**Hand-over after the visit: robot vacuum and mop**

The customer supplies finished floor cleaners to a large appliance manufacturer and faces price talks every year. They want one robot that vacuums and wet-wipes flats in one run, maps the rooms and returns to its charging dock. They plan 1,000,000 sets a year, with no variants. It sells in the middle of the market: cost matters in every part, but it mustn't feel cheap in the hand.

What the homes ask:
- It passes under furniture with 90 mm of clearance and between chair legs 400 mm apart.
- It crosses door sills of 18 mm and stays off stairs.
- It runs 90 minutes at standard suction. The data sheet will state 40 W at full suction and 2,500 Pa at the fan.
- The dust bin holds at least 450 ml, and up to 0.3 kg when someone has spilt sand. A user empties it without turning the robot over. A spare bin comes in the carton.
- It carries at least 150 ml of water for the cloth, and leaves no puddle when it stops.
- It notices furniture, ahead or to either side of its front, at less than 10 N.
- Hair, rug fringes and mop water are daily business. Users must be able to clear hair without a screwdriver.

Robot, dock, tank, cloth and both bins together stay under 4.5 kg, for the parcel rate.

The dock runs on 230 V through the customer's stock cord: Euro plug CEE 7/16, two-pole connector IEC 60320 C7, no earth. Children will touch the dock's contacts.

We are plastics moulders with our own assembly line. Our tools can have straight slides but no turning cores, and the line can't adjust or pair parts by hand.

---

**What the rooms ask in newtons and watts**

Robot and tank come to about 3.6 kg; with water and a full bin that is 4.1 kg, or 40 N. If carpet drags with a fifth of that, each wheel pushes 4 N. On a 70 mm wheel this takes 4 × 0.035 = 0.14 N m. I plan for 0.3 m/s. For knocks I take 60 N on one wheel, five times its share on a flat floor without the tank.

**90 mm of height decides how it finds its way**

A laser turret maps well, but must look out over the body. Given 15 mm, it leaves 75 mm for everything else. The stack in the nose doesn't fit that: belly at 9 mm, battery from 12.5 to 51.5, main board at 60, top at 81.5. So a wide-angle camera looks up through the front panel and adds no height. It needs some light, which a laser doesn't.

**Bin amidships, water at the tail**

A bin pulled out at the tail would need no lid, but its load would hang about 130 mm behind the axle, where tank and fan want to be. Lifted out from above, it sits 12 to 102 mm behind the axle. The battery balances it ahead.

I estimate the centre of mass 17 mm ahead of the axle without the tank, so the caster carries 3.24 × 9.81 × 17 / 123.5 = 4.4 N. Sand in the bin takes 0.3 × 9.81 × 68 / 123.5 = 1.6 N of that. Three 3 mm steel plates over the caster, 225 g in all, provide over 2 N of what remains.

A full tank, about 0.55 kg some 100 mm behind the axle, uses up the caster's load. A small roller at the tank's rear, 0.2 mm off the floor, then catches the tail.

**Wheels that follow when the belly is on a sill**

With fixed wheels, an 18 mm sill under a 9 mm belly lifts the tyres off the floor. Each wheel therefore hangs on an arm that drops 27 mm. Its motor lies in the arm's pivot. Spur stages of 44/12, 48/12 and 43/11 give 57:1. The motor bridge allows 1 A of the 1.4 A stall current, so about 0.64 N m of the 0.9 N m peak. The last pinion then sees 0.64 / 0.0172 = 37 N, about 28 MPa at the tooth root. Moist nylon yields near 45 MPa, and the daily 0.14 N m makes only 6.

The arm's spring pulls with about 12 N: 12 × 39.5 / 53.4 = 9 N at the tyre. Without the tank the tyre carries about 12 N, so on flat floor the arm rests on its upper stop and the ride height is fixed. Fully dropped, only about 4 N is left for grip.

The 5 mm axle is hardened, ground 420 steel in two sintered bushes. At 60 N it sees 60 × 10.4 / 12.3 = 51 MPa. Arms and hubs are glass-filled nylon.

**Getting dirt off the floor, and hair off the roller**

A roller fixed to the body would lose the floor whenever the body pitches. Its housing instead floats on a pivot 46 mm ahead, 4.4 mm up and 1.6 mm down at the roller, and rides on felt skids. A rubber bellows leads from it to the bin's inlet.

The 40 mm roller turns at 1,150 rpm. I allow 2.5 N of drag at its rim, or 0.05 N m; a 10 W motor through 7.2:1 gives that, with 0.17 N m at its peak. Two latches free the guard, and the roller lifts out by hand.

The side brush turns at 150 rpm through 38:1. It reaches 43 mm past the rim, but a square corner lies 73 mm past it, so the last 30 mm stay uncleaned. Hair winds onto it too, and a screw would keep users from clearing it, so two nylon fingers in its hub snap round a neck in the drive's square. Each is 3 mm wide and 1 mm thick and bends 0.33 mm over 5 mm: a strain of 1.5 × 1 × 0.33 / 5² = 2%, which takes 3 × 1² × 1,200 × 0.02 / (6 × 5) = 2.4 N. Its steep barb turns that into about 10 N, so a pull of some 20 N on the arms frees the brush.

**Suction without leaks**

The 47 mm impeller at 25,000 rpm has a rim speed of 61.5 m/s, which suits 2,500 Pa. Air passes roller, bellows, bin, pleated filter and duct, then leaves through the tail. Foam seals the bin's inlet, door and filter. The bin's clip holds it down on its gasket.

**Water below the electronics**

A wick needs no power, but keeps feeding a parked cloth. A small pump in a dry room of the tank stops when the robot does. The tank hangs under the tail, and its electrical contacts are potted. Polycarbonate shells show the level.

**A bumper that feels rather than cushions**

The front half is one floating shell on two springs. Its nose is guided and its ends can swing, so a knock on one flank trips that side's switch. Straight ahead, switching takes 2 × 0.265 × (5 + 2.9) = 4.2 N plus the levers. Its 3.5 mm of travel absorbs only about 13 mJ; the robot at full speed carries 180 mJ. Infrared eyes must slow it first.

**Power, plugs and the dock**

Four 18650 cells give 14.4 V × 2.4 Ah = 34.6 Wh. The main board has 23 edge sockets, some at 14.4 V and some at 3.3 V. Only leads with the same pin-out share a plug type, so a hurried fitter can't put battery voltage on a sensor. Wheel and roller leads have slack at their pivots.

The dock has a bought class II supply behind a moulded barrier. Its leaves carry 5 V through 10 kΩ until the dock recognises the robot, then 20 V.

**A million sets from simple tools**

The body's shells are moulded PC-ABS with 0.6° of draft, the dock's a flame-retardant grade of it. Straight slides form cross holes such as the tail's vents, and the neck in the side brush's square. Screws form their own threads in plain pilot holes, so no core has to turn. Gears are acetal against nylon, except where the side brush's two middle gears, one shared acetal piece, mesh with each other. Contacts and weights are stamped, foams die-cut, springs coiled. Price talks favour shared pieces: one motor pinion serves three gearboxes, and one gear cover fits both arms.

Motors, blower, pump, battery, sensors, filter, bearings and supply are bought.

**Building it, and opening it again**

Wheel, brush and roller units are built aside. Sensors, duct, fan, caster and board go into the chassis; the units follow from below. Bin, top and bumper come next, then the battery and bottom cover. Guard and side brush go on last. With tank and side brush off, eight screws open the cover to change the battery.

**Check against the brief**

- 90 mm clearance: met, 81.5 mm.
- 400 mm between legs: met, 353 mm over the bumper and 364 mm with bristles.
- 18 mm sill: to be tested. The belly's cone lifts the nose, leaving the caster about 9 mm to climb on a 12 mm radius. With a full tank and 0.3 kg in the bin each wheel carries about 12 + (4.4 + 5.4 + 2.9) / 2 = 18 N and needs 18 × 0.031 = 0.56 N m of the bridge's 0.64 N m; grip on the edge is the doubt. Friction alone would have to reach tan 61° = 1.8, so the tread's 2 mm blocks must hook on; if they slip, they must grow. The roller guard's wires also take load there: 10 N midway makes 10 × 36 / (4 × 0.17) = 530 MPa, so their 304 must be spring-hard.
- Stairs: to be tested ahead, missed in reverse. Four sensors watch the front; in reverse only the wheels' drop switches help, and with tank and bin full the tail tips over the edge before they trip, so the robot can fall on someone below. Before release the tail needs two cliff sensors of its own that look down past tank and cloth, which may cost some water and two more sockets.
- 90 minutes: to be tested. At an estimated 19 W it uses 28.5 Wh, 82% of the pack. Keeping a fifth back leaves 87 minutes, so the draw must fall to 18.4 W or the cells must grow.
- 40 W: to be tested. Motor ratings add up to 39 W before the electronics, so it holds only if they don't all peak together. If they do, the fan must be throttled or the customer asked for a higher figure.
- 2,500 Pa: met by the blower's rating; suction at the floor is to be tested.
- Bin: volume met, about 500 ml; it lifts out from above, and a second one is in the set. Its inlet has no flap, and only about 130 ml fit below the inlet's edge, less than 0.3 kg of sand. More can fall back once the fan stops, so a flap must be added before release. Carrying 0.3 kg leaves 2.8 N on the caster without the tank.
- Water: met, about 190 ml, of which the last 20 ml lie below the suction hose's mouth. No puddle: to be tested, since the outlets lie below the water level. The vent's duckbill must hold that 12 mm of water, or the feed hose needs a valve.
- Touch below 10 N: met by the springs ahead; flanks to be tested.
- Hair cleared without tools: met at main roller and side brush; not shown at the caster, where the force to prise a 3 mm pin through 2.4 mm throats must be worked out; missed at the drive wheels, which don't come off. Before release a way to get hair off the wheels' axles by hand must be found, which may cost width in the wheel arches. The model lacks a way to clear the wheels' axles by hand, the tail's two cliff sensors and the flap in the bin's inlet.
- 4.5 kg: met, 4.01 kg estimated.
- Cord and safe contacts: the C8 inlet fits; the contact switching is to be tested.
- Mapping and the way back to the dock: to be tested.
- Fringes and mop water: to be tested. Two wires cross the roller's opening, and the contacts are potted.
- No turning cores, no adjusting or pairing on the line: met.
- Middle-market cost: not costed. Feel in the hand: to be judged on the first mouldings.

design.py (build123d, millimetres) builds the pieces and their assembly, and ends with product, the parts list, where each made piece names the folder of its shop programs. Part 1 of 5:

FILE: design.py
import functools
import math

from build123d import *

# The nose points to -y; the robot's right side, with the side brush, lies at -x. Bearings on the rim count from the nose toward +x.

# ---- Mouldings and screws
SHELL, WALL, THIN = 3, 2, 1.6  # walls of the body, of modules and of small covers
DRAFT = 0.6
TAPER = math.tan(math.radians(DRAFT))
GAP = 0.3  # between mouldings that pass each other
BIG, SMALL = 2.6, 2.2  # thread-forming screws for plastics
PILOT = {BIG: 2.1, SMALL: 1.75}
CLEAR = {BIG: 3, SMALL: 2.5}
BOSS = {BIG: 5.4, SMALL: 4.4}
SINK_D, SUNK_L = 4.4, (8, 11)  # heads and lengths of the countersunk ones
SWITCH_T, SWITCH_HINGE, SWITCH_REACH, SWITCH_SWING = 5.8, (-5.4, 5.3), 10.8, (3.4, 12.5)  # 13 x 6 lever switch; its lever's slope pressed and free
SWITCH_L, SWITCH_HOLES, SWITCH_PEG, SWITCH_PINS = 12.8, 6.5, 1.9, 5.08
LEAD_IN = 0.3
PIN_D, PIN_PLAY, PIN_CAP = 2, 0.05, 0.7  # ISO 2338 gear pins, shut in blind seats at both ends

# ---- Body
HEIGHT = 81.5
BUMPER_R = 176.5
TAIL_R = 173.5
SPLIT_Y = 4  # the tail shell begins here
BUMPER_END_Y = -2
SHOULDER_Z = 70  # the rim begins to curve in
RIM_R = 159  # inner edge of the tail's rim
LIP_R = 162  # inner edge of the bumper's lip
LID_R = 158
SEAM_Y = -70
SEAM_GAP = 0.8
DECK_TOP = 77
DECK_Z = DECK_TOP - SHELL
TOP_UNDER = HEIGHT - SHELL  # underside of lid and panel
DECK_R = 164
FLOOR_Z = 21  # underside of the chassis floor
FLOOR_TOP = FLOOR_Z + SHELL
FRONT_R = 162.5  # front wall of the chassis
TOWERS = [(60, -123), (140, 50), (100, 116)]  # screws of the top frame, on both sides
TOWER_Z = 65
RIB, RIB_Z, TAIL_WALL_Z, TUB_WALL = 2, 54, 68, 3.5
RIBS = [(97, 150), (104, 153), (110, 151), (125, 128), (131, 138), (139, 138), (36, 146), (68, 155), (83, 150)]  # bearing, and where each begins
VENT_X, VENT_PITCH, VENT_COUNT, VENT_Z = 40, 4.5, 11, (38, 60)
VENT_FOAM, VENT_FOAM_R, VENT_BEARING = (54, 28, 5), 169.8, 158.2
SPEAKER_AT = (-58, 128)
SCOOP_R, SCOOP_Z, SCOOP_W = 130, 75, 60  # the finger scoop behind the lid: its curve and floor, and the gap in the lid's lip

# ---- Bottom cover
BELLY_Z = 9
BELLY_FLAT_R, BELLY_R, BELLY_TOP = 147, 166, 18  # its cone carries on the ramp of the bumper's strip
STEP_Y = 48  # the tank's recess begins here
RECESS_Z = 19
PLATEAU = (116, 94, 45)  # half width, rear edge, corner radius
PLATEAU_Z = 16.5
NOSE_SCREWS = [(76, -116), (39, -42)]
NOSE_SEAT_Z = 12
TAIL_SCREWS = [(41, 150), (146, 69)]
TAIL_SEAT_Z = 22
ROLLER_HOLE = (104.5, -31.5, 43)  # half width, front, rear
WHEEL_HOLE = (108, 147, -55.5, 39)
LABEL = (104, 33, -70)
PAD_AT, PAD_SIZE, PAD_POST = (41, -128), 17, 23
SOCKET_AT, SOCKET_POST, SOCKET_Z = (121, 66), (19, 11), 17
CONTACT_T, CONTACT_LEG = 0.4, 5
PAD_LEGS, SOCKET_LEGS = (18.6, 5), (11.6, 4)  # over the legs, and their width
FLOW_AT, FLOW_SIZE, FLOW_EARS = (98, -95), (40, 19), [(-14, 13), (14, -13)]
TONGUE_X, TONGUE_W, TONGUE_Z = 130, 12, 14.5  # the tank's tongues in the step
TANK_HOOK_X, TANK_HOOK_W, TANK_HOOK_Y, LEDGE_Z = 55, 16, (89.5, 95, 98), 17.5  # the tank's hooks: tip and post; they lie on ledges in the plateau
CATCH_AT = (144, 58)
CLIFF_BEARINGS = [-60, -16, 16, 60]
CLIFF_R, CLIFF_SIZE, CLIFF_Z = 160.5, (26, 9), (BELLY_TOP + GAP, 37)
EYE_BEARINGS = [-76, -38, 0, 38]  # wall sensor, obstacle sensors and dock receiver
EYE_W, EYE_Z = 20, (49, 61)

# ---- Bumper
BUMPER_Z = 20.7
STRIP_Z, STRIP_R = BELLY_TOP + GAP, 164.5
BUMPER_TRAVEL, BUMPER_SWING = 3.5, 0.85  # straight back; degrees about its nose, when a flank is hit
BAND_Z, BAND_BEARING, BAND_FLARE = (44, 66), 83, 0.5
PILLAR_X = [45, 135]  # behind the window
STRIP_BEARINGS = [-78, -52, -28.5, 0, 28.5, 52, 78]
STRIP_SCREW_R = 170.2
SHELF_Z = 28  # top of the bumper's bosses, and height of its springs
GUIDE_AT, GUIDE_D = (166.5, -11), 4  # pegs that stop the bumper's ends
NOSE_PEG_AT, NOSE_PEG_D = (20, -165.3), 3  # pegs that guide its nose
EAR_BEARINGS = [-41, -7, 7, 41]  # the chassis holds the strip down here
BUMP_SPRING = dict(x=69, y=-156, wire=0.5, outer=6, coils=14, free=23, fitted=18)
BUMP_SWITCH = (80, -125.5)  # trips at 8 degrees of its lever: 2.9 mm of a hit from ahead, 1.9 mm of one on its flank
PUSHER_X, PUSHER_Y = 84, -135.3

# ---- Lid and panel
HINGE_X, HINGE_Y, HINGE_Z = 100, -80, 76
HINGE_W, HINGE_PIN, HINGE_FOOT_Z = 20, (2.5, 30), 74
HINGE_SCREWS = [(x, y) for x in (-5, 5) for y in (21, 34)]  # from the pin
LID_SCREWS = [(HINGE_X + x, HINGE_Y + y) for x, y in HINGE_SCREWS]
NECK_R, NECK_T = 12.3, 3.6
LID_OPEN = 95.6
PANEL_SCREWS = [(HINGE_X - 15.5, -74.5), (HINGE_X + 15.5, -74.5), (40, -135)]  # two take each hinge's stop
PANEL_SEAT_Z = 71
CAMERA_Y, CAMERA_D, CAMERA_Z, CAMERA_SCREW_X = -88, 17, 70, 13
BUTTON_Y, BUTTON_SIZE, BUTTON_PITCH = -124, (36, 18), 18
KEY_BOARD, KEY_BOARD_Z, KEY_SCREW_X = (38, 42), 72.4, 15
KEY_SQUEEZE, KEY_SWING = 0.6, 1

# ---- Battery and main board
BATTERY, BATTERY_Y, BATTERY_Z = (139, 46, 39), -80.5, 12.5
BATTERY_ROOF = 52
BATTERY_PAD, BATTERY_PAD_Z = (60, 30), BATTERY_ROOF + 1.5
PACK_PLUG, PACK_PLUG_AT = (25, 10, 7), (-1.5, -44.5)  # lies in a cradle under the floor, in reach once the bottom cover is off
LEAD_HOLE = (17, 30, -51, -38)  # its other lead goes up here to the main board
BOARD, BOARD_Y, BOARD_Z, BOARD_T, BOARD_CORNER = (156, 76), -77, 60, 1.6, 3
SOCKET_HEIGHT = 2.4  # of the leads where they leave the board's sockets
# Only leads with the same pin-out share a series and a pole count
SOCKETS = {  # along the main board's edges: edge, place, poles and JST series
    "keys": ("front", 0, 6, "ZE"), "left cliff": ("front", 14.5, 4, "PH"), "right cliff": ("front", -14.5, 4, "PH"), "nose eye": ("front", 26, 4, "PH"), "right eye": ("front", -26, 4, "PH"),
    "left eye": ("front", 37.5, 4, "PH"), "wall eye": ("front", -37.5, 4, "PH"), "pads": ("front", 47.5, 2, "EH"), "left bumper": ("front", 70, 2, "PH"), "right bumper": ("front", -70, 2, "PH"),
    "flow": ("left", -97, 7, "ZE"), "far left cliff": ("left", -83.5, 4, "PH"), "left drop": ("left", -74, 2, "PH"), "left wheel": ("left", -62.5, 6, "PH"), "fan": ("left", -48, 4, "EH"),
    "side brush": ("right", -95, 3, "EH"), "far right cliff": ("right", -83.5, 4, "PH"), "right drop": ("right", -74, 2, "PH"), "right wheel": ("right", -62.5, 6, "PH"), "speaker": ("right", -49, 2, "ZE"),
    "roller": ("rear", 24, 3, "EH"), "tank": ("rear", 0, 5, "PH"), "bin": ("rear", -58, 3, "PH"),
}
BATTERY_SOCKET, CAMERA_SOCKET = (-26, -46), (0, -66)
BATTERY_PITCH = 3.96  # JST VH: plus, thermistor, minus
BOARD_SCREWS = [(x, y) for x in (-48, 48) for y in (-97, -63)]
WEIGHT, WEIGHT_T, WEIGHT_PLATES = (38, -152, -108.5), 3, 3  # half width, front and rear of the counterweight, which keeps the caster down under a full bin
WEIGHT_SCREWS = [(26, -115), (-26, -145.5)]

# ---- Caster
CASTER_Y, CASTER_WELL_D, CASTER_ROOF = -133.5, 48, 40
CASTER_TRAIL, CASTER_D, CASTER_W = 10, 24, 22
STEM_D, STEM_Z, STEM_BOSS_Z = 4, (29, 53), 49.8
STEM_GROOVE, GRIP_RING = (3.2, STEM_BOSS_Z, 50.8), (4.7, 0.5)  # the groove's root, from and to; the ring's outside and wire
CASTER_PIN, CASTER_THROAT = (3, 28), 2.4  # the pin snaps up through the throats of its seats

# ---- Wheel module
WHEEL_D, WHEEL_W, TRACK = 70, 19, 241
RIM_D, TREAD_COUNT, TREAD_DEPTH = 60, 22, 2
TYRE_STRETCH = 0.6  # on the radius
RIM_LUG = (1.2, 4)  # height and width of the lugs that key the tyre
AXLE_Z, AXLE_D = WHEEL_D / 2, 5
HUB_SEAT, GEAR_SEAT = (4.5, -19.5, -4.4), (5.1, 2.2, 7.6)  # the axle's knurled seats, from and to; the hub's passes freely through its bush
WHEEL_STAGES = [(0.5, 12, 44), (0.6, 12, 48), (0.8, 11, 43)]  # module, pinion, wheel
SHIFT, BACKLASH = 0.3, 0.12  # in modules: pinions plus, wheels minus; taken off each tooth
GEAR_AT = [sum(m * (a + b) / 2 for m, a, b in WHEEL_STAGES[:k]) for k in range(4)]
ARM = GEAR_AT[-1]
PIVOT_Z = 30
ARM_RISE = math.degrees(math.asin((AXLE_Z - PIVOT_Z) / ARM))
PIVOT_Y = -ARM * math.cos(math.radians(ARM_RISE))
ARM_X, ARM_DEPTH, ARM_DROP = 131, 12.4, 30
ARM_END_R = 20.3
ARM_SCREWS = [(21, 17), (21, -17), (ARM + 21.3, 0)]
SLEEVE_D, SLEEVE_L, SLEEVE_PLAY = 28.4, 34, 0.25
HORN_Y, HORN_W, HORN_SHOULDER = -4, 5, 30  # front face, width and shoulder of the spring's horn, from the pivot
FINGER = (-7.7, -5.5, 34, 2.8)  # front, rear, tip and width of the finger that trips the drop switch
ARM_SPRING = dict(x=141.2, z=69.5, wire=0.8, outer=8, coils=33, free=43, fitted=80)  # 12.5 N, or 9 N at the tyre, which carries 12; its lengths lie between the insides of its hooks
EYE_D, EYE_HOLE = 4.6, 1.8  # the eyes that it is hooked in
FENCE = (135.1, 136.3, -31, 37, 73)  # keeps the leads off the spring
HOOD = (107.4, 147.6, -63.2, 38.2)
HOOD_Z = 57  # underside of its roof over the arm
MOTOR_BOX = (80, 136, PIVOT_Y - 16.6, PIVOT_Y + 16.6)
MOTOR_BOX_Z = (13.4, 46)
SADDLES_X = [99, 129.5]
CAP_SCREWS = [(85.5, PIVOT_Y - 10), (85.5, PIVOT_Y + 10), (124, PIVOT_Y - 19.6)]
MODULE_SCREWS = [(75, -46), (120, 42), (152, -10)]
DROP_SWITCH = (128, PIVOT_Y + 18.4)  # pressed in the last 2 mm of the wheel's drop
CAN_370 = dict(d=24.4, length=31, shaft=2, shaft_l=7, boss=6.4, boss_h=1.5, screws=17, thread=2)
CAN_385 = dict(d=27.7, length=37.8, shaft=2.3, shaft_l=12, boss=10, boss_h=2, screws=16, thread=2.5)
BUSH_5, BUSH_8 = (5, 9, 4), (8, 12, 8)  # sintered bushes: bore, outside, length

# ---- Side brush
SIDE_AT = (-113, -91)
SIDE_STAGES = [(0.5, 12, 38), (0.5, 12, 38), (0.5, 12, 46)]
SIDE_GEARS = [(27, 0), (14.5, 0)]  # from the output
SIDE_MOTOR_TURN = 240
SIDE_Z = (16, 21, 31.5)  # bottom, seam and top of the gearbox
SIDE_GEAR_Z = (21.3, 17.9)
SIDE_SCREWS = [(13.5, 12.5), (35.5, -11), (3.5, -16)]
SIDE_EARS = [(32, 15), (16, -27.5)]
SIDE_RING_D, SIDE_HUB_Z, STUB = 28, 12.5, 5
BRUSH_Z, BRUSH_HUB_D, BRUSH_FLANGE = 2.4, 9.6, (16, 3.4, 4.6)  # the rigid hub's flange lies in the rubber
BRUSH_ARM, BRUSH_REACH, BRUSH_TURN = 48, 74, 232

# ---- Main roller
ROLLER_Y, ROLLER_D, ROLLER_X, ROLLER_L = -2, 40, -4, 162
ROLLER_Z = ROLLER_D / 2
BRISTLE_PRESS = 0.6  # into the floor
CORE_D, CORE_BORE, GROOVE_Z, GROOVE_W, TWIST = 22, 15.6, 9, 2.6, 20
CHAMBER_R, CHAMBER_L = 21.5, 170
TRAY, TRAY_Z = (103, -29.5, 41), (8, 16)
FLOAT_Y, FLOAT_Z, FLOAT_X, FLOAT_PIN = -48, 16, 56, 4
FLOAT, SINK = 5.5, 2  # degrees up and down from a flat floor, on which it rides with its skids
CLAMP_AT, CLAMP_Z = (66, -42), 13.9
FLOAT_STOP = (-60, -2, 47)
BAY = (104.7, -33)
ROLLER_STAGES = [(0.8, 13, 39), (0.8, 13, 31)]
ROLLER_GEAR_AT = [sum(m * (a + b) / 2 for m, a, b in ROLLER_STAGES[k:]) for k in range(3)]  # motor, middle, output
DRIVE_X, DRIVE_DEPTH, DRIVE_LEAN = 87, 12.5, 108  # the gearbox's face, and its line to the motor from +y
DRIVE_SCREWS = [(5, 16.5), (5, -16.5), (ROLLER_GEAR_AT[0] + 10, 0)]
DRIVE_FEET_X, DRIVE_FEET_Y = 90, (ROLLER_Y - 22.5, ROLLER_Y + 18.5)
PEG = 5.6
CAP_X, CAP_R, BEARING = (-99, -91), 8, (3, 7, 3)  # ball bearing 683
GUARD_Z, GUARD_HOLE_Y = 3, (-21, 15)
RAMP = ((TRAY[1], BELLY_Z + 0.6), (-20.5, GUARD_Z))  # from above the belly down to the guard's sole: a sill lifts the housing
LATCH_X, LATCH_Y, LATCH_W = 43, 30, 8
HOOK_X, HOOK_Y = 97, -19
WIRE_X, WIRE_D, WIRE_Y, WIRE_Z, WIRE_BEND = 27, 1.2, (-23, 16.8), (1.6, 7.8), 1.5
WIRE_PATH = [(WIRE_Y[0], WIRE_Z[1]), (WIRE_Y[0], 3.7), (-19.4, WIRE_Z[0]), (WIRE_Y[1], WIRE_Z[0]), (WIRE_Y[1], WIRE_Z[1])]  # its front follows the ramp
SKID, SKID_AT, SKID_T = (6, 23), (92, 18), 3
LIP_Y = (18, 22)

# ---- Bin and fan
BIN_HALF, BIN_Y, BIN_Z, BIN_WALL = 103, (12, 87, 102), (23.5, 76.5), 2  # front, seam, rear
SLOPE, SLOPE_Y = 35, 68  # the bin's inlet face, and where it meets the bottom
SEAL_T = 2  # the gasket, as squeezed
BIN_RIB_X, BIN_LIFT, DOOR_OPEN = 80, 120, 182.8
WELL = (104.3, 10.5, 103.5)
DUCT, DUCT_Y, BELLOWS_L = (66, 17), 30, 13
BELLOWS_WALL, BELLOWS_CUFF, BELLOWS_LIP = 1.2, 2.4, (3.2, 1)  # its lip's width and thickness
FILTER, FILTER_Z, FILTER_RIM = (144, 46, 9.3), 50, 4
FILTER_SEAL = 2.6  # soft foam, squeezed 0.7 on the well's wall
DOOR_HALF = 80
DOOR_PIN, KNUCKLE_D, KNUCKLE_L = (2, 12), 4.6, 6
DOOR_HINGE = (BIN_Y[1], BIN_Z[0] - 0.2)
DOOR_GAP, DOOR_SEAL = 1, (3, 1.5)  # the foam frame between door and body: width and free thickness
HINGE_SILL = (88, 27.9)  # the bin's floor steps up over the knuckles
CLIP_W, CLIP_T, CLIP_Y, CLIP_Z = 42, 1.1, 5.4, (64.6, 77.5)  # the hairpin that holds the bin down; y of its free leg's front
CLIP_BAND, CLIP_BARB, CLIP_SWING, CLIP_PARTING = 6, 1.1, 8.5, DECK_Z - 0.5
LOOP, LOOP_T, LOOP_LIFT = (55, 15), 1.4, 6.5  # the door's latch loop, and the degrees it bends to let go
MAGNET_X, MAGNET_Z = -60, 68
HALL_AT = (MAGNET_X, -2.5)
FAN_Y, FAN_Z, FAN_H, FAN_INLET = 141, 39, 22, 30
PLENUM_Z, HOOD_BACK, FILTER_HOOD_Z = 35, 110.8, 69
FAN_EARS, FAN_EAR_Z = [(-36, FAN_Y - 11), (36, FAN_Y - 11)], 44
FAN_OUTLET = (27, 4, 24)  # its mouth: x, and from y to y, from the fan's axis
DUCT_SCREWS = [(-77, 110.5), (77, 110.5)]

# ---- Water tank and cloth, drawn as they sit under the tail
TANK_R, TANK_HALF, TANK_Y, TANK_Z, TANK_WALL = 174, 161, 50, (3, 16.2), 1.5
APRON_Y = 44
OVAL, OVAL_Y = (188, 42), 73
OVAL_RING = (10, 66)  # the ring in its face: diameter and y
TANK_CREST = RECESS_Z - 0.2  # top of its hooks, latches and plug
TANK_CORNER = (114, 72)  # the dry corners, with latch and contact
TANK_ROLLER_Y, TANK_ROLLER = 164, (11, 6)
HOOK_STRIP = (161, 16, 10, 54)  # middle radius, width, first and last angle from the tail
FILL_AT, FILL_D = (98, 122), 14
HOSE_D, HOSE_Z = 4, 12.1
PUMP, PUMP_Y = (40, 16, 10), 72
HOSE_X = (5.5, 0, 74)  # suction, feed and vent hoses at the oval's wall
OUTLET_AT = (56, 66)
LATCH_AT, LATCH_SIZE, LATCH_TRAVEL = (147, 58.5), (20, 13), 3
TANK_SPRING = dict(wire=0.4, outer=4, coils=10, free=15, fitted=11)
CLOTH_T, CLOTH_R, CLOTH_Y, CLOTH_PATCH_X, CLOTH_NOTCH = 2, TANK_R, 46, 91, 24
BINDING_W = 10

# ---- Dock
DOCK = (135, 132, 93)
DOCK_TOWER, DOCK_CORNER = 57, 16
DOCK_BAND_Z = (26, 90)
DOCK_BASE_Z = 1.5
DOCK_DECK_Z, DOCK_COVE = 44, 15  # roof of the mains compartment; the ramp's cove
DOCK_RAMP_Z = (5.2, 8)  # at its nose, and at the tower's cove
DOCK_DISH, DISH_Z, DISH_UNDER, DISH_SLOPE = (40, -32), 1.7, 0.3, 58  # the caster's dish: width and end; its floor's two faces
DOCK_CONTACT_Y, LEAF_W, LEAF_T, LEAF_Z, LEAF_SCREW_Y = -51, 5, 0.5, (4, 12.7, 9), 13  # heights of its flat, its hump and its root
LEAF_PROP_Y = -25  # the leaf bends over this rib: 1.2 N at the 2 mm that the robot presses it
LEAF_BEND = 2 * LEAF_T
DOCK_SCREWS, DOCK_CAP_SCREWS = [(53.5, 13), (53.5, 44)], [(50, 28.5)]
DOCK_FEET = [(54, -62), (38, 46)]
SUPPLY, SUPPLY_HOLES, SUPPLY_AT, SUPPLY_Z = (64, 36, 22), (57, 29), (-2, 28.5), 12
BARRIER = (-36, 34.8, 8.3, 20.2)  # the wall round supply and inlet: its sides, its front, and its way to the inlet's side
LEAF_LEAD_AT = (42, 10)  # the leaves' leads pass the deck outside it
BEACON, BEACON_Y, BEACON_Z, BEACON_SCREW_X = (84, 41), 25, 56, 15.5
BEACON_SOCKET_X = 24  # the supply's lead on one side, the leaves' on the other
BEAMS = [(4.2, 16, 0), (24, -9, 25)]  # the near and the wide lamp of each side: x and y of its legs on the board, and its splay
BAFFLE_HALF, BAFFLE_H, BAFFLE_T = 10, 10, 1.2
INLET_Y, INLET_Z, INLET_NECK = 28.5, 13.5, 11
PLUG_T = 13.7

DOCK_PLACE = (216, -205, -29)
TANK_PLACE = (-68, -189, -14)
CLOTH_PLACE = (-191, -128, 79.5)
BIN_PLACE, BIN_TILT = (78, -352, -133), 29.5
PLUG_PLACE = (-422, -86, 72)


# ======== Outlines


def rect(x0, x1, y0, y1, r=0):
    with BuildSketch() as outline:
        with Locations(((x0 + x1) / 2, (y0 + y1) / 2)):
            RectangleRounded(abs(x1 - x0), abs(y1 - y0), r) if r else Rectangle(abs(x1 - x0), abs(y1 - y0))
    return outline.sketch


def rects(w, h, places=((0, 0),), r=0):
    with BuildSketch() as outline:
        with Locations(*places):
            RectangleRounded(w, h, r) if r else Rectangle(w, h)
    return outline.sketch


def discs(d, places=((0, 0),), bore=0):
    with BuildSketch() as outline:
        with Locations(*places):
            Circle(d / 2)
            if bore:
                Circle(bore / 2, mode=Mode.SUBTRACT)
    return outline.sketch


def slots(length, width, places=((0, 0),), angle=0):
    with BuildSketch() as outline:
        with Locations(*places):
            SlotOverall(length, width, rotation=angle)
    return outline.sketch


def polygon(*corners):
    """Straight from corner to corner; a third number rounds that corner."""
    area = sum(a[0] * b[1] - b[0] * a[1] for a, b in zip(corners, corners[1:] + corners[:1]))
    with BuildSketch() as outline:
        Polygon(*[c[:2] for c in (corners if area > 0 else corners[::-1])], align=None)
        for x, y, r in (c for c in corners if len(c) > 2):
            fillet(outline.vertices().sort_by_distance((x, y, 0))[0], r)
    return outline.sketch


def hull(*circles):
    """A taut band round circles (x, y, r), which are listed anticlockwise."""
    turns = [math.atan2(b[1] - a[1], b[0] - a[0]) - math.acos((a[2] - b[2]) / math.dist(a[:2], b[:2])) for a, b in zip(circles, circles[1:] + circles[:1])]
    on = lambda c, t: (c[0] + c[2] * math.cos(t), c[1] + c[2] * math.sin(t))
    with BuildSketch() as outline:
        with BuildLine():
            for k, circle in enumerate(circles):
                first, last = turns[k - 1], turns[k]
                ThreePointArc(on(circle, first), on(circle, first + (last - first) % math.tau / 2), on(circle, last))
                Line(on(circle, last), on(circles[(k + 1) % len(circles)], last))
        make_face()
    return outline.sketch


def polar(r, bearing):
    return r * math.sin(math.radians(bearing)), -r * math.cos(math.radians(bearing))


def turned(point, angle, about=(0, 0)):
    c, s = math.cos(math.radians(angle)), math.sin(math.radians(angle))
    return about[0] + point[0] * c - point[1] * s, about[1] + point[0] * s + point[1] * c


def on_rim(r, bearings):
    """Places on the rim whose -y points outward."""
    return [Location(polar(r, b), b) for b in bearings]


def both(places):
    return [(side * x, y) for x, y in places for side in (1, -1)]


def sector(r0, r1, first, last):
    with BuildSketch() as outline:
        with BuildLine():
            for r in (r0, r1):
                ThreePointArc(polar(r, first), polar(r, (first + last) / 2), polar(r, last))
            for bearing in (first, last):
                Line(polar(r0, bearing), polar(r1, bearing))
        make_face()
    return outline.sketch


def segment(r, y0, y1):
    """What lies of the disc of radius r between y0 and y1."""
    return discs(2 * r) & rect(-r - 1, r + 1, y0, y1)


def paired(outline):
    return outline + outline.mirror(Plane.YZ)


def teeth(module, count, shift):
    """20 degree involute teeth, the first one on +x."""
    pressure, pitch = math.radians(20), module * count / 2
    base, tip, root = pitch * math.cos(pressure), pitch + module * (1 + shift), pitch - module * (1.25 - shift)
    involute = lambda a: math.tan(a) - a
    half = lambda r: (math.pi / 2 + 2 * shift * math.tan(pressure) - BACKLASH) / count + involute(pressure) - involute(math.acos(min(base / r, 1)))
    foot = max(base, root)
    at = lambda r, side, tooth=0: turned((r, 0), math.degrees(tooth * math.tau / count + side * half(r)))
    with BuildLine(mode=Mode.PRIVATE) as tooth:
        for side in (-1, 1):
            ThreePointArc(at(foot, side), at((foot + tip) / 2, side), at(tip, side))
            if foot > root:
                Line(at(root, side), at(foot, side))
        Line(at(tip, -1), at(tip, 1))
        Line(at(root, 1), at(root, -1, 1))
    outline = Face(Wire([edge.rotate(Axis.Z, 360 * k / count) for k in range(count) for edge in tooth.edges()]))
    return outline if outline.normal_at().Z > 0 else -outline


# ======== Features of a moulding

ALONG_X = Plane.YZ  # sketched in y and z; its heights are x
ALONG_Y = Plane.XZ  # sketched in x and z; its heights are -y


def drafted(outline, z0, z1, draft=None, on=Plane.XY, tip=False):
    """The outline drawn from z0 to z1, narrowing that way by the draft; it has its own size at z0, or at the tip. Faces up to 3 mm high need no draft."""
    draft = DRAFT * (abs(z1 - z0) > 3.001) if draft is None else draft
    neutral = Plane((0, 0, z1 if tip else z0), z_dir=(0, 0, z1 - z0))
    solids = []
    for face in outline.faces():
        solid = Solid.extrude(face.moved(Location((0, 0, z0))), (0, 0, z1 - z0))
        if draft:
            solid = solid.draft([f for f in solid.faces() if abs(f.normal_at().Z) < 0.5], neutral, draft)
        solids.append(solid.moved(on.location))
    return solids[0] if len(solids) == 1 else Compound(solids)


def pad(outline, z0, z1, **how):
    add(drafted(outline, z0, z1, **how).solids())


def pocket(outline, z0, z1, **how):
    add(drafted(outline, z0, z1, **how).solids(), mode=Mode.SUBTRACT)


def trim(outline, z0, z1, **how):
    add(drafted(outline, z0, z1, **how), mode=Mode.INTERSECT)


def holes(d, places, z0, z1, on=Plane.XY):
    pocket(discs(d, places), z0, z1, draft=0, on=on)


def bosses(screw, places, root, tip, depth):
    """Bosses for thread-forming screws: pilot holes with a lead-in, from the tip."""
    pad(discs(BOSS[screw], places), root, tip, tip=True)
    pilots(screw, places, tip, tip + math.copysign(depth, root - tip))


def pilots(screw, places, mouth, floor):
    seat(PILOT[screw] - abs(floor - mouth) * TAPER, places, mouth, floor, grip=0)


def countersinks(places, face, back):
    seat(CLEAR[SMALL], places, face, back, (SINK_D - CLEAR[SMALL]) / 2, grip=1)


def seat(d, places, mouth, floor, lead=LEAD_IN, grip=None):
    """A seat for a pin, bush or shaft, with its lead-in. With a grip, only so much of it is straight, at the floor; the rest has draft."""
    inward, depth = math.copysign(1, floor - mouth), abs(floor - mouth)
    drawn = depth - lead - grip if grip is not None and depth > 3.001 else 0
    throat = [(d / 2 + drawn * TAPER, mouth + inward * lead)] * bool(drawn) + [(d / 2, mouth + inward * (lead + drawn))] * (grip != 0 or not drawn)
    tool = turned_solid((0, mouth), (d / 2 + lead, mouth), *throat, (d / 2, floor), (0, floor))
    with Locations(*places):
        add(tool, mode=Mode.SUBTRACT)


def turned_solid(*path):
    """Revolved about z through points (r, z); a third number rounds that corner."""
    with BuildPart() as body:
        revolve(Plane.XZ * polygon(*path), Axis.Z)
    return body.part


def slope_z(y, below=0):
    """Height of the bin's sloped face at y, or of a plane that lies so far below it."""
    return BIN_Z[0] + (SLOPE_Y - y) * math.tan(math.radians(SLOPE)) - below / math.cos(math.radians(SLOPE))


def slope_side(below, side):
    """All that lies over (1) or under (-1) that plane."""
    return drafted(polygon((-20, slope_z(-20, below)), (110, slope_z(110, below)), (110, side * 150), (-20, side * 150)), -150, 150, draft=0, on=ALONG_X)


def duct_plane(below):
    """Square to the duct's axis, so far below the bin's sloped face."""
    normal = Vector(0, math.sin(math.radians(SLOPE)), math.cos(math.radians(SLOPE)))
    return Plane(Vector(0, DUCT_Y, slope_z(DUCT_Y, SEAL_T + WALL)) + normal * (SEAL_T + WALL - below), x_dir=(1, 0, 0), z_dir=normal)


def duct_span(below):
    """From where to where the duct crosses that plane, in y."""
    middle, half = duct_plane(below).origin.Y, DUCT[1] / 2 * math.cos(math.radians(SLOPE))
    return middle - half, middle + half


def duct_plan(below, grow):
    """The duct where it crosses that plane, seen from above."""
    (front, rear), along = duct_span(below), grow * math.cos(math.radians(SLOPE))
    return rect(-DUCT[0] / 2 - grow, DUCT[0] / 2 + grow, front - along, rear + along, 1 + along)


# ======== Chassis and bottom cover


def battery_outline(grow):
    return rects(BATTERY[0] + 2 * grow, BATTERY[1] + 2 * grow, [(0, BATTERY_Y)], 3 + grow)


def module_outline(grow):
    """Plan of the left wheel module."""
    x0, x1, y0, y1 = MOTOR_BOX
    return rect(HOOD[0] - grow, HOOD[1] + grow, HOOD[2] - grow, HOOD[3] + grow, 2 + grow) + rect(x0 - grow, x1 + grow, y0 - grow, y1 + grow, 2 * grow)


def side_motor_at():
    module, pinion, wheel = SIDE_STAGES[0]
    return turned((module * (pinion + wheel) / 2, 0), SIDE_MOTOR_TURN, SIDE_GEARS[0])


def side_outline(grow):
    """Lobed plan of the side brush gearbox, about its output."""
    return hull((0, 0, 14.2 + grow), (*side_motor_at(), 13.2 + grow), (*SIDE_GEARS[0], 12.2 + grow))


def float_stop_z():
    return turned((FLOAT_STOP[1] + 2 - FLOAT_Y, FLOAT_STOP[2] - FLOAT_Z), FLOAT)[1] + FLOAT_Z


def bay_roof():
    return slope_z(WELL[1], SEAL_T + WALL)


def contact_post(outline, inner, places, slits, z):
    """A hollow post under the floor, with two slits for the legs of a contact."""
    pad(outline, FLOOR_Z, z, tip=True)
    pocket(inner, FLOOR_TOP, z + THIN, tip=True)
    pocket(rects(slits[1] + 0.1, 1.2, [(x, y + s * (slits[0] - 1.2) / 2) for x, y in places for s in (1, -1)]), z, z + THIN)


def switch_seat(at, floor, under):
    """Two pegs and two snap hooks, over windows for their steel, for a switch whose lever faces -y."""
    (x, y), end, barb = at, SWITCH_L / 2 + 0.1, SWITCH_T + 0.1
    ends = [Location((x, y - 1.75, floor), (0, 0, turn)) for turn in (0, 180)]
    profile = polygon((end + 0.06, 0), (end + 1, 0), (end + 0.85, barb + 1.4), (end + 0.2, barb + 1.4), (end - 0.5, barb + 0.4), (end - 0.5, barb), (end, barb))
    hook = drafted(profile, -3, 3, draft=0, on=ALONG_Y) & drafted(rects(20, 3), 0, barb + 2)
    pad(discs(SWITCH_PEG, [(x + s * SWITCH_HOLES / 2, y) for s in (1, -1)]), floor, floor + 3)
    pocket(rects(1.4, 3.6, [(x + s * (end - 0.64), y - 1.75) for s in (1, -1)]), under, floor)
    add([place * hook for place in ends])


def make_chassis():
    cliffs, caster = on_rim(CLIFF_R, CLIFF_BEARINGS), [(0, CASTER_Y)]
    outer = BAY[0] + 2.3
    with BuildPart() as chassis:
        # floor, with the ears that hold the bumper's strip down
        ears = rects(CLIFF_SIZE[0] + 4, CLIFF_SIZE[1] + 4, cliffs, 2) + rects(12, 14, on_rim(FRONT_R, EAR_BEARINGS), 2) + paired(rect(155, 169.3, GUIDE_AT[1] - 7, SPLIT_Y + 1, 1))
        pad(discs(2 * FRONT_R) + segment(TAIL_R, SPLIT_Y, 200) + ears, FLOOR_Z, FLOOR_TOP)
        pad(segment(TAIL_R, SPLIT_Y, 200) - discs(2 * TAIL_R - 4.4), FLOOR_Z, RECESS_Z)
        # the tub's walls, which are low behind the vents, and their ribs
        tub = TAIL_R - SHELL - 0.25
        pad(sector(tub - TUB_WALL, tub, 93, 267), FLOOR_TOP, FLOOR_TOP + 3)
        pad(paired(sector(tub - TUB_WALL, tub, 93, 148)), FLOOR_TOP + 3, TAIL_WALL_Z)
        pad(sector(FRONT_R - SHELL, FRONT_R, -94, 94), FLOOR_TOP, DECK_Z)
        ribs = [Rotation(0, 0, s * bearing) * rect(-RIB / 2, RIB / 2, -start, 1.5 - (tub if bearing > 90 else FRONT_R)) for bearing, start in RIBS for s in (1, -1)]
        pad(Compound(ribs[:12]), FLOOR_TOP, RIB_Z)
        pad(Compound(ribs[12:]), FLOOR_TOP, EYE_Z[0] - 5)
        pad(paired(rect(BAY[0] + 1, HOOD[1] + GAP + SHELL, BAY[1] - 1, HOOD[3] + GAP + SHELL, 2) - discs(9, MODULE_SCREWS[1:])), FLOOR_TOP, EYE_Z[0] - 1)  # wells of the wheel modules
        pad(paired(rect(88, 88 + SHELL, WELL[2] + 1.5, FAN_Y + 2)), FLOOR_TOP, RIB_Z + 6)  # sides of the fan's chamber
        pad(discs(GUIDE_D, both([GUIDE_AT])) + discs(NOSE_PEG_D, both([NOSE_PEG_AT])), FLOOR_Z, STRIP_Z + 0.1)
        # battery pocket, the pocket of its lead and the cradle of its plug
        pad(battery_outline(0.7 + SHELL), FLOOR_TOP, BATTERY_ROOF + SHELL)
        pad(battery_outline(0.7 + SHELL), FLOOR_Z, BELLY_Z + SHELL + GAP)
        pocket(battery_outline(0.7), BELLY_Z, BATTERY_ROOF)
        pocket(rects(BATTERY_PAD[0] + 2, BATTERY_PAD[1] + 2, [(0, BATTERY_Y)], 3), BATTERY_ROOF, BATTERY_PAD_Z)
        pocket(rect(-48, -20, BATTERY_Y, BATTERY_Y + 30), BELLY_Z, FLOOR_Z)
        pocket(rect(*LEAD_HOLE, 2), FLOOR_Z, FLOOR_TOP)
        length, width, height = PACK_PLUG
        cradle = rects(length + 3, width + 3, [PACK_PLUG_AT]) - rects(length + 0.3, width + 0.3, [PACK_PLUG_AT]) - rects(length + 4, width - 1.4, [PACK_PLUG_AT]) - rects(length - 8, width + 4, [PACK_PLUG_AT])
        pad(cradle, FLOOR_Z, FLOOR_Z - height + 1)
        bosses(BIG, BOARD_SCREWS, BATTERY_ROOF + SHELL, BOARD_Z, 7)
        # caster well, which carries the counterweight
        pad(discs(CASTER_WELL_D + 2 * SHELL, caster), FLOOR_TOP, CASTER_ROOF + SHELL)
        pad(discs(STEM_D + 5, caster), CASTER_ROOF + SHELL, STEM_BOSS_Z)
        bosses(BIG, WEIGHT_SCREWS, FLOOR_TOP, CASTER_ROOF + SHELL, 8)
        pocket(discs(CASTER_WELL_D, caster), FLOOR_Z, CASTER_ROOF)
        seat(STEM_D + GAP, caster, CASTER_ROOF, STEM_BOSS_Z, 0.6)
        # roller bay, and the bin's well with its sloped wall
        pad(rect(-outer, outer, BAY[1] - SHELL, WELL[1] + 5, 2), FLOOR_TOP, bay_roof() + SHELL)
        pad(rect(-outer, outer, WELL[1] - 3.2, WELL[2] + 2.5), FLOOR_TOP, DECK_Z)
        add(drafted(rect(-BAY[0], BAY[0], BAY[1], WELL[2], 1), FLOOR_Z, bay_roof()) - slope_side(SEAL_T + WALL, 1), mode=Mode.SUBTRACT)
        add(drafted(rect(-WELL[0], WELL[0], WELL[1], WELL[2] + 0.5, 1), DECK_Z, BIN_Z[0] - 0.3) - slope_side(SEAL_T, -1), mode=Mode.SUBTRACT)
        pocket(duct_plan(SEAL_T + WALL / 2, BELLOWS_WALL), FLOOR_TOP, DECK_Z, draft=0)
        add(drafted(duct_plan(SEAL_T + WALL / 2, BELLOWS_LIP[0] + 0.2), FLOOR_TOP, DECK_Z, draft=0) - slope_side(SEAL_T + BELLOWS_LIP[1], -1), mode=Mode.SUBTRACT)  # rebate of the bellows' lip
        pocket(rects(FILTER[0] - 2 * FILTER_RIM, 12, [(0, WELL[2] + 1)]), DECK_Z, FILTER_Z - FILTER[1] / 2 + FILTER_RIM, tip=True)
        pocket(paired(rect(BIN_HALF - 2 * KNUCKLE_L - 1, BIN_HALF + 0.5, DOOR_HINGE[0] - 3, DOOR_HINGE[0] + 3)), FLOOR_Z, FLOOR_TOP)
        pocket(rects(CLIP_W + 6, 8, [(0, WELL[1])]), DECK_Z, CLIP_Z[0] - 0.6, tip=True)  # room for the bin's clip
        pad(paired(rect(BIN_RIB_X - 1, BIN_RIB_X + 1, WELL[1] - 1, BIN_Y[0] - 0.05)), slope_z(BIN_Y[0], SEAL_T) - 0.3, DECK_Z - 2)  # hold the bin against its filter's seal
        pocket(rect(38, BAY[0] - 0.6, BAY[1] + 0.6, WELL[1] - 4, 2), bay_roof(), bay_roof() + SHELL)
        pad(rects(WALL, 16, [(FLOAT_STOP[0], FLOAT_STOP[1] - 2)]), bay_roof(), float_stop_z())
        bosses(SMALL, [HALL_AT], bay_roof() + SHELL, MAGNET_Z - 3, 5.5)
        # forks and clamps of the roller housing's pivot
        fork = [(FLOAT_X + 4.3, FLOAT_Y)]
        pad(rects(4, FLOAT_PIN + 4.8, both(fork)), FLOOR_Z, CLAMP_Z)
        add(drafted(hull((FLOAT_Y, FLOAT_Z, FLOAT_PIN / 2 + 0.1), (FLOAT_Y, CLAMP_Z - 3, FLOAT_PIN / 2 + 0.2)), -FLOAT_X - 7, FLOAT_X + 7, draft=0, on=ALONG_X), mode=Mode.SUBTRACT)
        bosses(SMALL, both([CLAMP_AT]), FLOOR_Z, CLAMP_Z, 7.5)
        # openings and bosses of the wheel modules and the side brush
        pocket(paired(module_outline(GAP) + discs(8, CAP_SCREWS[2:])), FLOOR_Z, FLOOR_TOP)
        pocket(paired(module_outline(GAP) & rect(outer, 200, -100, 50)), FLOOR_TOP, EYE_Z[0] - 1, tip=True)
        pocket((side_outline(GAP) + discs(BOSS[SMALL] + 1.2, SIDE_SCREWS)).moved(Location(SIDE_AT)), FLOOR_Z, FLOOR_TOP)
        modules = both(MODULE_SCREWS) + [(SIDE_AT[0] + x, SIDE_AT[1] + y) for x, y in SIDE_EARS]
        pad(discs(BOSS[BIG], modules), FLOOR_TOP, FLOOR_Z + 8)
        pilots(BIG, modules, FLOOR_Z, FLOOR_Z + 8)
        # towers of the top frame's screws, bosses of the bottom cover
        pad(discs(11, both(TOWERS)), FLOOR_TOP, TOWER_Z + WALL)
        pocket(discs(7.6, both(TOWERS)), FLOOR_Z, TOWER_Z)
        holes(CLEAR[BIG], both(TOWERS), TOWER_Z, TOWER_Z + WALL)
        bosses(BIG, both(NOSE_SCREWS), FLOOR_Z, NOSE_SEAT_Z + WALL, 7.5)
        pad(discs(13, both(TAIL_SCREWS)), FLOOR_TOP, TAIL_SEAT_Z + 2 * WALL)
        pad(discs(BOSS[BIG], both(TAIL_SCREWS)), TAIL_SEAT_Z + 2 * WALL, TAIL_SEAT_Z + 10)
        pocket(discs(9.6, both(TAIL_SCREWS)), FLOOR_Z, TAIL_SEAT_Z + WALL)
        pilots(BIG, both(TAIL_SCREWS), TAIL_SEAT_Z + WALL, TAIL_SEAT_Z + 10)
        # charging pads and tank contacts
        pads, sockets = both([PAD_AT]), both([SOCKET_AT])
        contact_post(rects(PAD_POST, PAD_POST, pads, 4), rects(PAD_POST - 3.4, PAD_POST - 3.4, pads, 2.3), pads, PAD_LEGS, BELLY_Z + CONTACT_T)
        contact_post(slots(*SOCKET_POST, sockets, 90), slots(SOCKET_POST[0] - 3.4, SOCKET_POST[1] - 3.4, sockets, 90), sockets, SOCKET_LEGS, SOCKET_Z + CONTACT_T)
        # slots of the cliff sensors, the infrared eyes and the flow sensor
        pocket(rects(*CLIFF_SIZE, cliffs, 1), FLOOR_Z, CLIFF_Z[1])
        pocket(rects(EYE_W + 0.1, 10, on_rim(FRONT_R - 1.3, EYE_BEARINGS)), DECK_Z, EYE_Z[0], tip=True)
        pocket(slots(FLOW_SIZE[0] + 0.6, FLOW_SIZE[1] + 0.6, [FLOW_AT]), FLOOR_Z, FLOOR_TOP)
        bosses(SMALL, [(FLOW_AT[0] + x, FLOW_AT[1] + y) for x, y in FLOW_EARS], FLOOR_TOP, FLOOR_TOP + 6, 6.5)
        # the bumper's springs and pushers pass through the wall, to their seats and switches
        spring_x, seat_y = BUMP_SPRING["x"], BUMP_SPRING["y"] + BUMP_SPRING["fitted"]
        passages = (rects(9, 30, both([(spring_x, -150)])) + rects(7, 30, both([(PUSHER_X, -145)]))) - discs(2 * (FRONT_R - SHELL - 0.5)) + rects(4, 12, both([(PUSHER_X, PUSHER_Y - 2)]))
        pocket(passages, FLOOR_Z, SHELF_Z + 5)
        pad(rects(11, 6, both([(spring_x, seat_y - 1)])), FLOOR_TOP, SHELF_Z + 4)
        pocket(rects(BUMP_SPRING["outer"] + 0.6, 8, both([(spring_x, seat_y - 4)])), SHELF_Z + 4, SHELF_Z - BUMP_SPRING["outer"] / 2 - 0.2, tip=True)
        for at in both([BUMP_SWITCH]):
            switch_seat(at, FLOOR_TOP, FLOOR_Z)
        # the fan duct's bosses and the wall that leads the exhaust to the vents
        bosses(BIG, DUCT_SCREWS, FLOOR_TOP, FLOOR_TOP + 6, 7)
        pad(rect(48, 89, FAN_Y - 3.4, FAN_Y - 0.6), FLOOR_TOP, DECK_Z - 8)
    return chassis.part


def belly(inset):
    """The bottom cover's front half as a solid dish, or the room in it."""
    z, r, top = BELLY_Z + inset, BELLY_R - inset, FLOOR_Z + inset
    with BuildPart() as dish:
        add(turned_solid((0, z), (BELLY_FLAT_R + 4 - inset / 4, z, 20 - inset), (r, BELLY_TOP - 0.4 + inset * 0.6), (r, top), (0, top)))
        trim(rect(-200, 200, -200, STEP_Y - inset), top, BELLY_Z - 1, tip=True)
        add(turned_solid((0, z - 1), (56, z - 1), (22, z + 1.4, 30), (0, z + 1.4)).moved(Location(SIDE_AT)), mode=Mode.SUBTRACT)  # hollow over the side brush
    return dish.part


def plateau_outline(inset, front):
    half, rear, corner = PLATEAU
    return polygon((inset - half, front), (half - inset, front), (half - inset, rear - inset, corner - inset), (inset - half, rear - inset, corner - inset))


def make_bottom_cover():
    caster = [(0, CASTER_Y)]
    with BuildPart() as cover:
        add(belly(0))
        pocket(rect(-200, 200, -200, STEP_Y - 4.5), BELLY_TOP, FLOOR_Z)
        pad(segment(TAIL_R - 2.5, STEP_Y - 1, 200), RECESS_Z, FLOOR_Z)
        pad(plateau_outline(0, STEP_Y - 1), RECESS_Z, PLATEAU_Z, draft=20)
        add(belly(SHELL), mode=Mode.SUBTRACT)
        pocket(plateau_outline(3, STEP_Y - 3.5), FLOOR_Z, PLATEAU_Z + SHELL)
        pad(rects(120, WALL, [(0, BATTERY_Y + s * 15) for s in (1, -1)]), BELLY_Z + SHELL, BATTERY_Z)  # the battery lies on these
        pocket(rects(*LABEL[:2], [(0, LABEL[2])], 4), BELLY_Z, BELLY_Z + 0.3)
        # collar of the caster well, sunk screws, and the catches of the tank's latches
        add(drafted(discs(CASTER_WELL_D + 2 * THIN, caster), BELLY_Z, FLOOR_Z - GAP) & belly(WALL / 2))
        pocket(discs(CASTER_WELL_D, caster), BELLY_Z, FLOOR_Z)
        for places, face, z in ((both(NOSE_SCREWS), BELLY_Z, NOSE_SEAT_Z), (both(TAIL_SCREWS), RECESS_Z, TAIL_SEAT_Z)):
            pad(discs(9, places), face + 1, z + WALL)
            holes(6, places, face, z)
            holes(CLEAR[BIG], places, z, z + WALL)
        x, y = CATCH_AT
        pad(paired(polygon((x, y - 3), (x + 4, y - 3), (x + 4, y + 5), (x + 3.5, y + 5), (x, y))), RECESS_Z, PLATEAU_Z)
        foot, face = SOCKET_AT[1] + SOCKET_POST[0] / 2, SOCKET_Z + CONTACT_T
        for x, _ in both([SOCKET_AT]):  # ramps that lead the tank's pins onto their sockets
            pad(polygon((foot - 1, RECESS_Z), (foot - 1, face), (foot + 1.2, face), (foot + 8, RECESS_Z)), x - 1.5, x + 1.5, on=ALONG_X)
        pocket(rects(TONGUE_W + 1, 5, both([(TONGUE_X, STEP_Y - 1.5)])), FLOOR_Z, TONGUE_Z)
        pocket(paired(rect(TANK_HOOK_X - TANK_HOOK_W / 2 - 1, TANK_HOOK_X + TANK_HOOK_W / 2 + 1, TANK_HOOK_Y[0] - 0.5, TANK_HOOK_Y[1] - 0.5)), FLOOR_Z, LEDGE_Z, tip=True)
        # openings
        half, front, rear = ROLLER_HOLE
        openings = rect(-half, half, front, rear, 2) + paired(rect(*WHEEL_HOLE, 2)) + discs(SIDE_RING_D + 1, [SIDE_AT])
        openings += rects(PAD_POST + 0.6, PAD_POST + 0.6, both([PAD_AT]), 4.3) + slots(SOCKET_POST[0] + 0.6, SOCKET_POST[1] + 0.6, both([SOCKET_AT]), 90)
        openings += slots(FLOW_SIZE[0] + 0.8, FLOW_SIZE[1] + 0.8, [FLOW_AT]) + rects(CLIFF_SIZE[0] + 3, CLIFF_SIZE[1] + 12, on_rim(CLIFF_R + 4, CLIFF_BEARINGS), 4)
        pocket(openings, BELLY_Z - 1, FLOOR_Z + 1, tip=True)
    return cover.part


def make_weight_plate():
    half, front, rear = WEIGHT
    outline = polygon((-half, rear, 2), (-half, front + 5, 2), (5 - half, front, 2), (half - 5, front, 2), (half, front + 5, 2), (half, rear, 2))
    return cut_sheet(outline - discs(STEM_D + 6, [(0, CASTER_Y)]) - discs(3.2, WEIGHT_SCREWS), WEIGHT_T)


# ======== Top frame, panel and lid


def skirt_r(z):
    return TAIL_R - (z - FLOOR_TOP) * TAPER


def vent_outline():
    return slots(VENT_Z[1] - VENT_Z[0], 2.2, both([(VENT_X + k * VENT_PITCH, sum(VENT_Z) / 2) for k in range(VENT_COUNT)]), 90)

def make_top_frame():
    deck, crown = DECK_TOP, HEIGHT - SHOULDER_Z
    hinges = both([(HINGE_X, HINGE_Y)])
    with BuildPart() as frame:
        # skirt and rim of the tail
        add(turned_solid((TAIL_R, FLOOR_TOP), (skirt_r(HEIGHT), HEIGHT, crown), (RIM_R + 0.2, HEIGHT, 1), (RIM_R, DECK_Z), (RIM_R + WALL, DECK_Z), (RIM_R + WALL + 0.1, TOP_UNDER), (skirt_r(TOP_UNDER) - SHELL, TOP_UNDER, crown - SHELL), (TAIL_R - SHELL, FLOOR_TOP)))
        trim(rect(-200, 200, SPLIT_Y, 200), FLOOR_TOP, HEIGHT)
        pad(discs(2 * RIM_R + 2) + segment(DECK_R, -200, SPLIT_Y), DECK_Z, deck)
        # finger scoop, which reaches under the lid's edge
        scoop = lambda wall: drafted(discs(2 * (SCOOP_R + wall), [(0, SCOOP_Z + SCOOP_R)]), -140, -TAIL_R, draft=0, on=ALONG_Y)
        add(scoop(WALL) & turned_solid((RIM_R - 7, DECK_Z - WALL), (TAIL_R - WALL, DECK_Z - WALL), (RIM_R + 6, TOP_UNDER + 1), (RIM_R + 1, TOP_UNDER + 1), (RIM_R + 1, DECK_Z + 1), (RIM_R - 7, DECK_Z + 1)))
        add(scoop(0) & drafted(discs(2 * TAIL_R + 2, bore=2 * RIM_R - 10), DECK_Z, HEIGHT + 1, draft=0), mode=Mode.SUBTRACT)
        pocket(vent_outline(), -TAIL_R - 1, -140, draft=0, on=ALONG_Y)
        bosses(BIG, both(TOWERS), DECK_Z, TOWER_Z + WALL, 7.5)
        pad(sector(FRONT_R - 4.5, FRONT_R - 2.7, -30, 30) - rect(-14, 14, -200, 0), DECK_Z, DECK_Z - 3)  # pilot in the chassis wall
        pad(rects(EYE_W - 2, 1.8, on_rim(FRONT_R - 1.4, EYE_BEARINGS)), DECK_Z, EYE_Z[1])  # tongues that hold the eyes down
        pad(rects(200, 1.4, [(0, y) for y in (-36, -10)]) - rect(30, 110, -60, 20) + rects(1.4, 26, [(x, -23) for x in (-99.3, -30, 29.3)]), DECK_Z, DECK_Z - 3)
        pad(paired(rects(1.6, 60, [(x, -72) for x in (28, 72)]) + rects(46, 1.6, [(50, y) for y in (-101.2, -42.8)]) + rects(1.6, 44, [(x, 68) for x in (113, 130)])), DECK_Z, DECK_Z - 3)
        # the bin's opening, with room for its clip and a finger; the clip's barbs catch under the two shoulders
        clip = rect(-CLIP_W / 2 - 2, CLIP_W / 2 + 2, CLIP_Y - GAP, WELL[1] + 5, 1) + rect(CLIP_BAND - CLIP_W / 2, CLIP_W / 2 - CLIP_BAND, WELL[1] - 22, WELL[1] + 5, 4)
        pocket(rect(-WELL[0], WELL[0], WELL[1], WELL[2] + 0.5, 1) + clip, DECK_Z, deck)
        # the panel's cups, and the opening for camera and buttons
        pad(rects(HINGE_PIN[1] + 4, 7, hinges, 1), DECK_Z, DECK_Z - WALL)
        pad(discs(9.4, both(PANEL_SCREWS)), DECK_Z, PANEL_SEAT_Z - WALL)
        pocket(discs(6.2, both(PANEL_SCREWS)), deck, PANEL_SEAT_Z)
        holes(CLEAR[BIG], both(PANEL_SCREWS), PANEL_SEAT_Z, PANEL_SEAT_Z - WALL)
        pocket(rect(-22, 22, BUTTON_Y - 24, CAMERA_Y + 13, 4), DECK_Z, deck)
        # seats of the lid's pins
        pocket(paired(rect(HINGE_X - HINGE_W / 2 - GAP, HINGE_X + HINGE_W / 2 + GAP, HINGE_Y - 5, LID_SCREWS[1][1] + 6)), deck, DECK_Z - WALL, draft=0)
        groove = slots(6, HINGE_PIN[0] + 0.2, [(HINGE_Y, HINGE_Z + 1.65)], 90)
        for x, _ in hinges:
            pocket(groove, x - HINGE_PIN[1] / 2 - GAP, x + HINGE_PIN[1] / 2 + GAP, draft=0, on=ALONG_X)
        # the speaker's ring and grille
        pad(discs(31.4, [SPEAKER_AT], 28.4), DECK_Z, DECK_Z - 3)
        holes(2.6, [SPEAKER_AT] + [turned((r, 0), k * 360 / n, SPEAKER_AT) for r, n in ((4.8, 6), (9.6, 12)) for k in range(n)], DECK_Z, deck)
    return frame.part


def top_plate(y0, y1):
    """Part of the round top plate, with its rounded edge and the lip that stands on the deck."""
    with BuildPart() as plate:
        add(turned_solid((0, HEIGHT), (LID_R - 0.1, HEIGHT, 1.2), (LID_R, DECK_TOP), (LID_R - WALL, DECK_TOP), (LID_R - WALL - 0.1, TOP_UNDER), (0, TOP_UNDER)))
        trim(rect(-200, 200, y0, y1), DECK_Z, HEIGHT, tip=True)
    return plate.part


def make_front_panel():
    under = TOP_UNDER
    with BuildPart() as panel:
        add(top_plate(-200, SEAM_Y))
        pad(paired(rect(PANEL_SCREWS[0][0], PANEL_SCREWS[1][0], HINGE_Y + 2.8, SEAM_Y)), under, DECK_TOP)  # beams that take the hinges' stops
        bosses(BIG, both(PANEL_SCREWS), under, PANEL_SEAT_Z, 7.5)
        bosses(SMALL, both([(CAMERA_SCREW_X, CAMERA_Y)]), under, CAMERA_Z + BOARD_T, 6.5)
        bosses(SMALL, both([(KEY_SCREW_X, BUTTON_Y)]), under, KEY_BOARD_Z + BOARD_T, 5.8)
        pad(rects(1.2, 3.4, both([(HINGE_X + s * (HINGE_W / 2 + 2.5), HINGE_Y) for s in (1, -1)])), under, HINGE_Z + HINGE_PIN[0] / 2 + 0.1)  # keep the lid's pins in
        holes(CAMERA_D + 0.2, [(0, CAMERA_Y)], HEIGHT, HEIGHT - 1)
        holes(CAMERA_D - 4, [(0, CAMERA_Y)], HEIGHT, under)
        pocket(slots(BUTTON_SIZE[0] + 0.4, BUTTON_SIZE[1] + 0.4, [(0, BUTTON_Y)], 90), HEIGHT, under)
    return panel.part


def make_lid():
    under, front = TOP_UNDER, SEAM_Y + SEAM_GAP
    with BuildPart() as lid:
        add(top_plate(front, 200))
        pocket(polygon((front - 1, HEIGHT + 0.2), (front + 5.2, HEIGHT - 6), (front - 1, HEIGHT - 6)), -LID_R, LID_R, draft=0, on=ALONG_X)  # swings past the panel
        pocket(rect(-SCOOP_W / 2, SCOOP_W / 2, LID_R - 10, LID_R + 1), DECK_TOP, under)  # a fingertip gets under it here
        bosses(SMALL, both(LID_SCREWS), under, HINGE_FOOT_Z, 5.8)
        pad(rects(1.2, 135.2, both([(112, 41)])), under, under - 1.2)
        pad(rects(222.8, 1.2, [(0, y) for y in (-26, 108)]), under, under - 1.2)
    return lid.part


def make_lid_hinge():
    """Gooseneck about its pin, which lies along x; its spoke is the stop."""
    foot, outer = HINGE_FOOT_Z - HINGE_Z, NECK_R + NECK_T
    neck = discs(2 * outer, bore=2 * NECK_R) & rect(-NECK_T, 20, -20, foot)
    profile = neck + discs(4.7) + rect(-NECK_T, 0, -NECK_R - 1, 0) + rect(NECK_R + 1, HINGE_SCREWS[1][1] + 4, foot - NECK_T, foot)
    with BuildPart() as hinge:
        for side in (1, -1):
            pad(profile, 0, side * HINGE_W / 2, on=ALONG_X)
        for side in (1, -1):  # the pin's knurl bites in the middle
            pocket(discs(HINGE_PIN[0] - 0.02), side * HINGE_W / 2, side * 3, tip=True, on=ALONG_X)
        holes(HINGE_PIN[0] - 0.02, [(0, 0)], -3, 3, on=ALONG_X)
        holes(CLEAR[SMALL], HINGE_SCREWS, foot + 1, foot - NECK_T - 1)
    return hinge.part


def make_button_pad():
    """The grey oval: a translucent keypad over two switches and their lamps."""
    under, board = TOP_UNDER, KEY_BOARD_Z + BOARD_T
    keys = [(0, s * BUTTON_PITCH / 2) for s in (1, -1)]
    with BuildPart() as keypad:
        pad(slots(*BUTTON_SIZE, angle=90), under, HEIGHT)
        pad(slots(BUTTON_SIZE[0] + 4, BUTTON_SIZE[1] + 4, angle=90), under, board - KEY_SQUEEZE, draft=0)
        pocket(slots(BUTTON_SIZE[0] - 1, BUTTON_SIZE[1] - 1, angle=90), board - KEY_SQUEEZE, under - 0.2)
        pad(discs(4, keys), under, board + 2.25)
        pocket(discs(8, keys, 6.6), HEIGHT, HEIGHT - 0.3)
    return keypad.part


# ======== Bumper


def band_ring(grow):
    low, high = BAND_Z[0] - grow, BAND_Z[1] + grow
    with BuildPart() as band:
        add(turned_solid((BUMPER_R - SHELL, low + BAND_FLARE), (BUMPER_R, low), (BUMPER_R, high), (BUMPER_R - SHELL, high - BAND_FLARE)))
        trim(sector(150, 200, -BAND_BEARING - grow / 3, BAND_BEARING + grow / 3), 0, HEIGHT, draft=0)
    return band.part


def make_bumper():
    inner = BUMPER_R - SHELL
    screws = [polar(STRIP_SCREW_R, b) for b in STRIP_BEARINGS]
    inside = drafted(discs(2 * inner + 1), BUMPER_Z, SHOULDER_Z, draft=0)
    with BuildPart() as bumper:
        add(turned_solid((BUMPER_R, BUMPER_Z), (BUMPER_R, HEIGHT - 2.2, 10), (LIP_R, HEIGHT, 0.8), (LIP_R, TOP_UNDER), (inner, TOP_UNDER - 1.6, 7.4), (inner, SHELF_Z), (inner + 0.15, BUMPER_Z)))
        trim(rect(-200, 200, -200, BUMPER_END_Y), 0, HEIGHT + 1, draft=0)
        add(band_ring(0), mode=Mode.SUBTRACT)
        # pillars behind the window
        pillars = drafted(rects(6, BAND_Z[1] - BAND_Z[0] + 6, both([(x, sum(BAND_Z) / 2) for x in PILLAR_X])), BUMPER_R, 100, on=ALONG_Y)
        add((pillars & drafted(discs(2 * inner, bore=2 * inner - 4), BUMPER_Z, SHOULDER_Z, draft=0)).solids())
        # bosses of the strip's screws, pushers of the switches, and the springs' pegs, which end the travel on their seats
        spring_x, spring_y = BUMP_SPRING["x"], BUMP_SPRING["y"]
        ribs = discs(BOSS[SMALL] + 0.2, screws) + rects(THIN, 4, on_rim(STRIP_SCREW_R + 3.5, STRIP_BEARINGS))
        ribs += paired(rect(PUSHER_X - 1.2, PUSHER_X + 1.2, -160, PUSHER_Y) + rect(spring_x - 3.5, spring_x + 3.5, spring_y - WALL, spring_y) + rect(spring_x - 1, spring_x + 1, -165, spring_y - 1))
        add((drafted(ribs, SHELF_Z, BUMPER_Z) & inside).solids())
        add((drafted(discs(4.4, both([(spring_x, SHELF_Z)])), -spring_y + 8, BUMPER_TRAVEL - spring_y - BUMP_SPRING["fitted"], on=ALONG_Y) & inside).solids())
        pilots(SMALL, screws, BUMPER_Z, BUMPER_Z + 6.3)
    return bumper.part


def make_bumper_window():
    with BuildPart() as window:
        add(band_ring(-0.05))
        trim(rects(2 * polar(BUMPER_R, BAND_BEARING)[0] - 0.5, 2 * BUMPER_R + 2), 0, HEIGHT, draft=0)  # lands for the gate
    return window.part


def bumper_give():
    """How far the nose goes back when a hit on a flank swings the bumper about the other end's peg."""
    return GUIDE_AT[0] * math.radians(BUMPER_SWING)
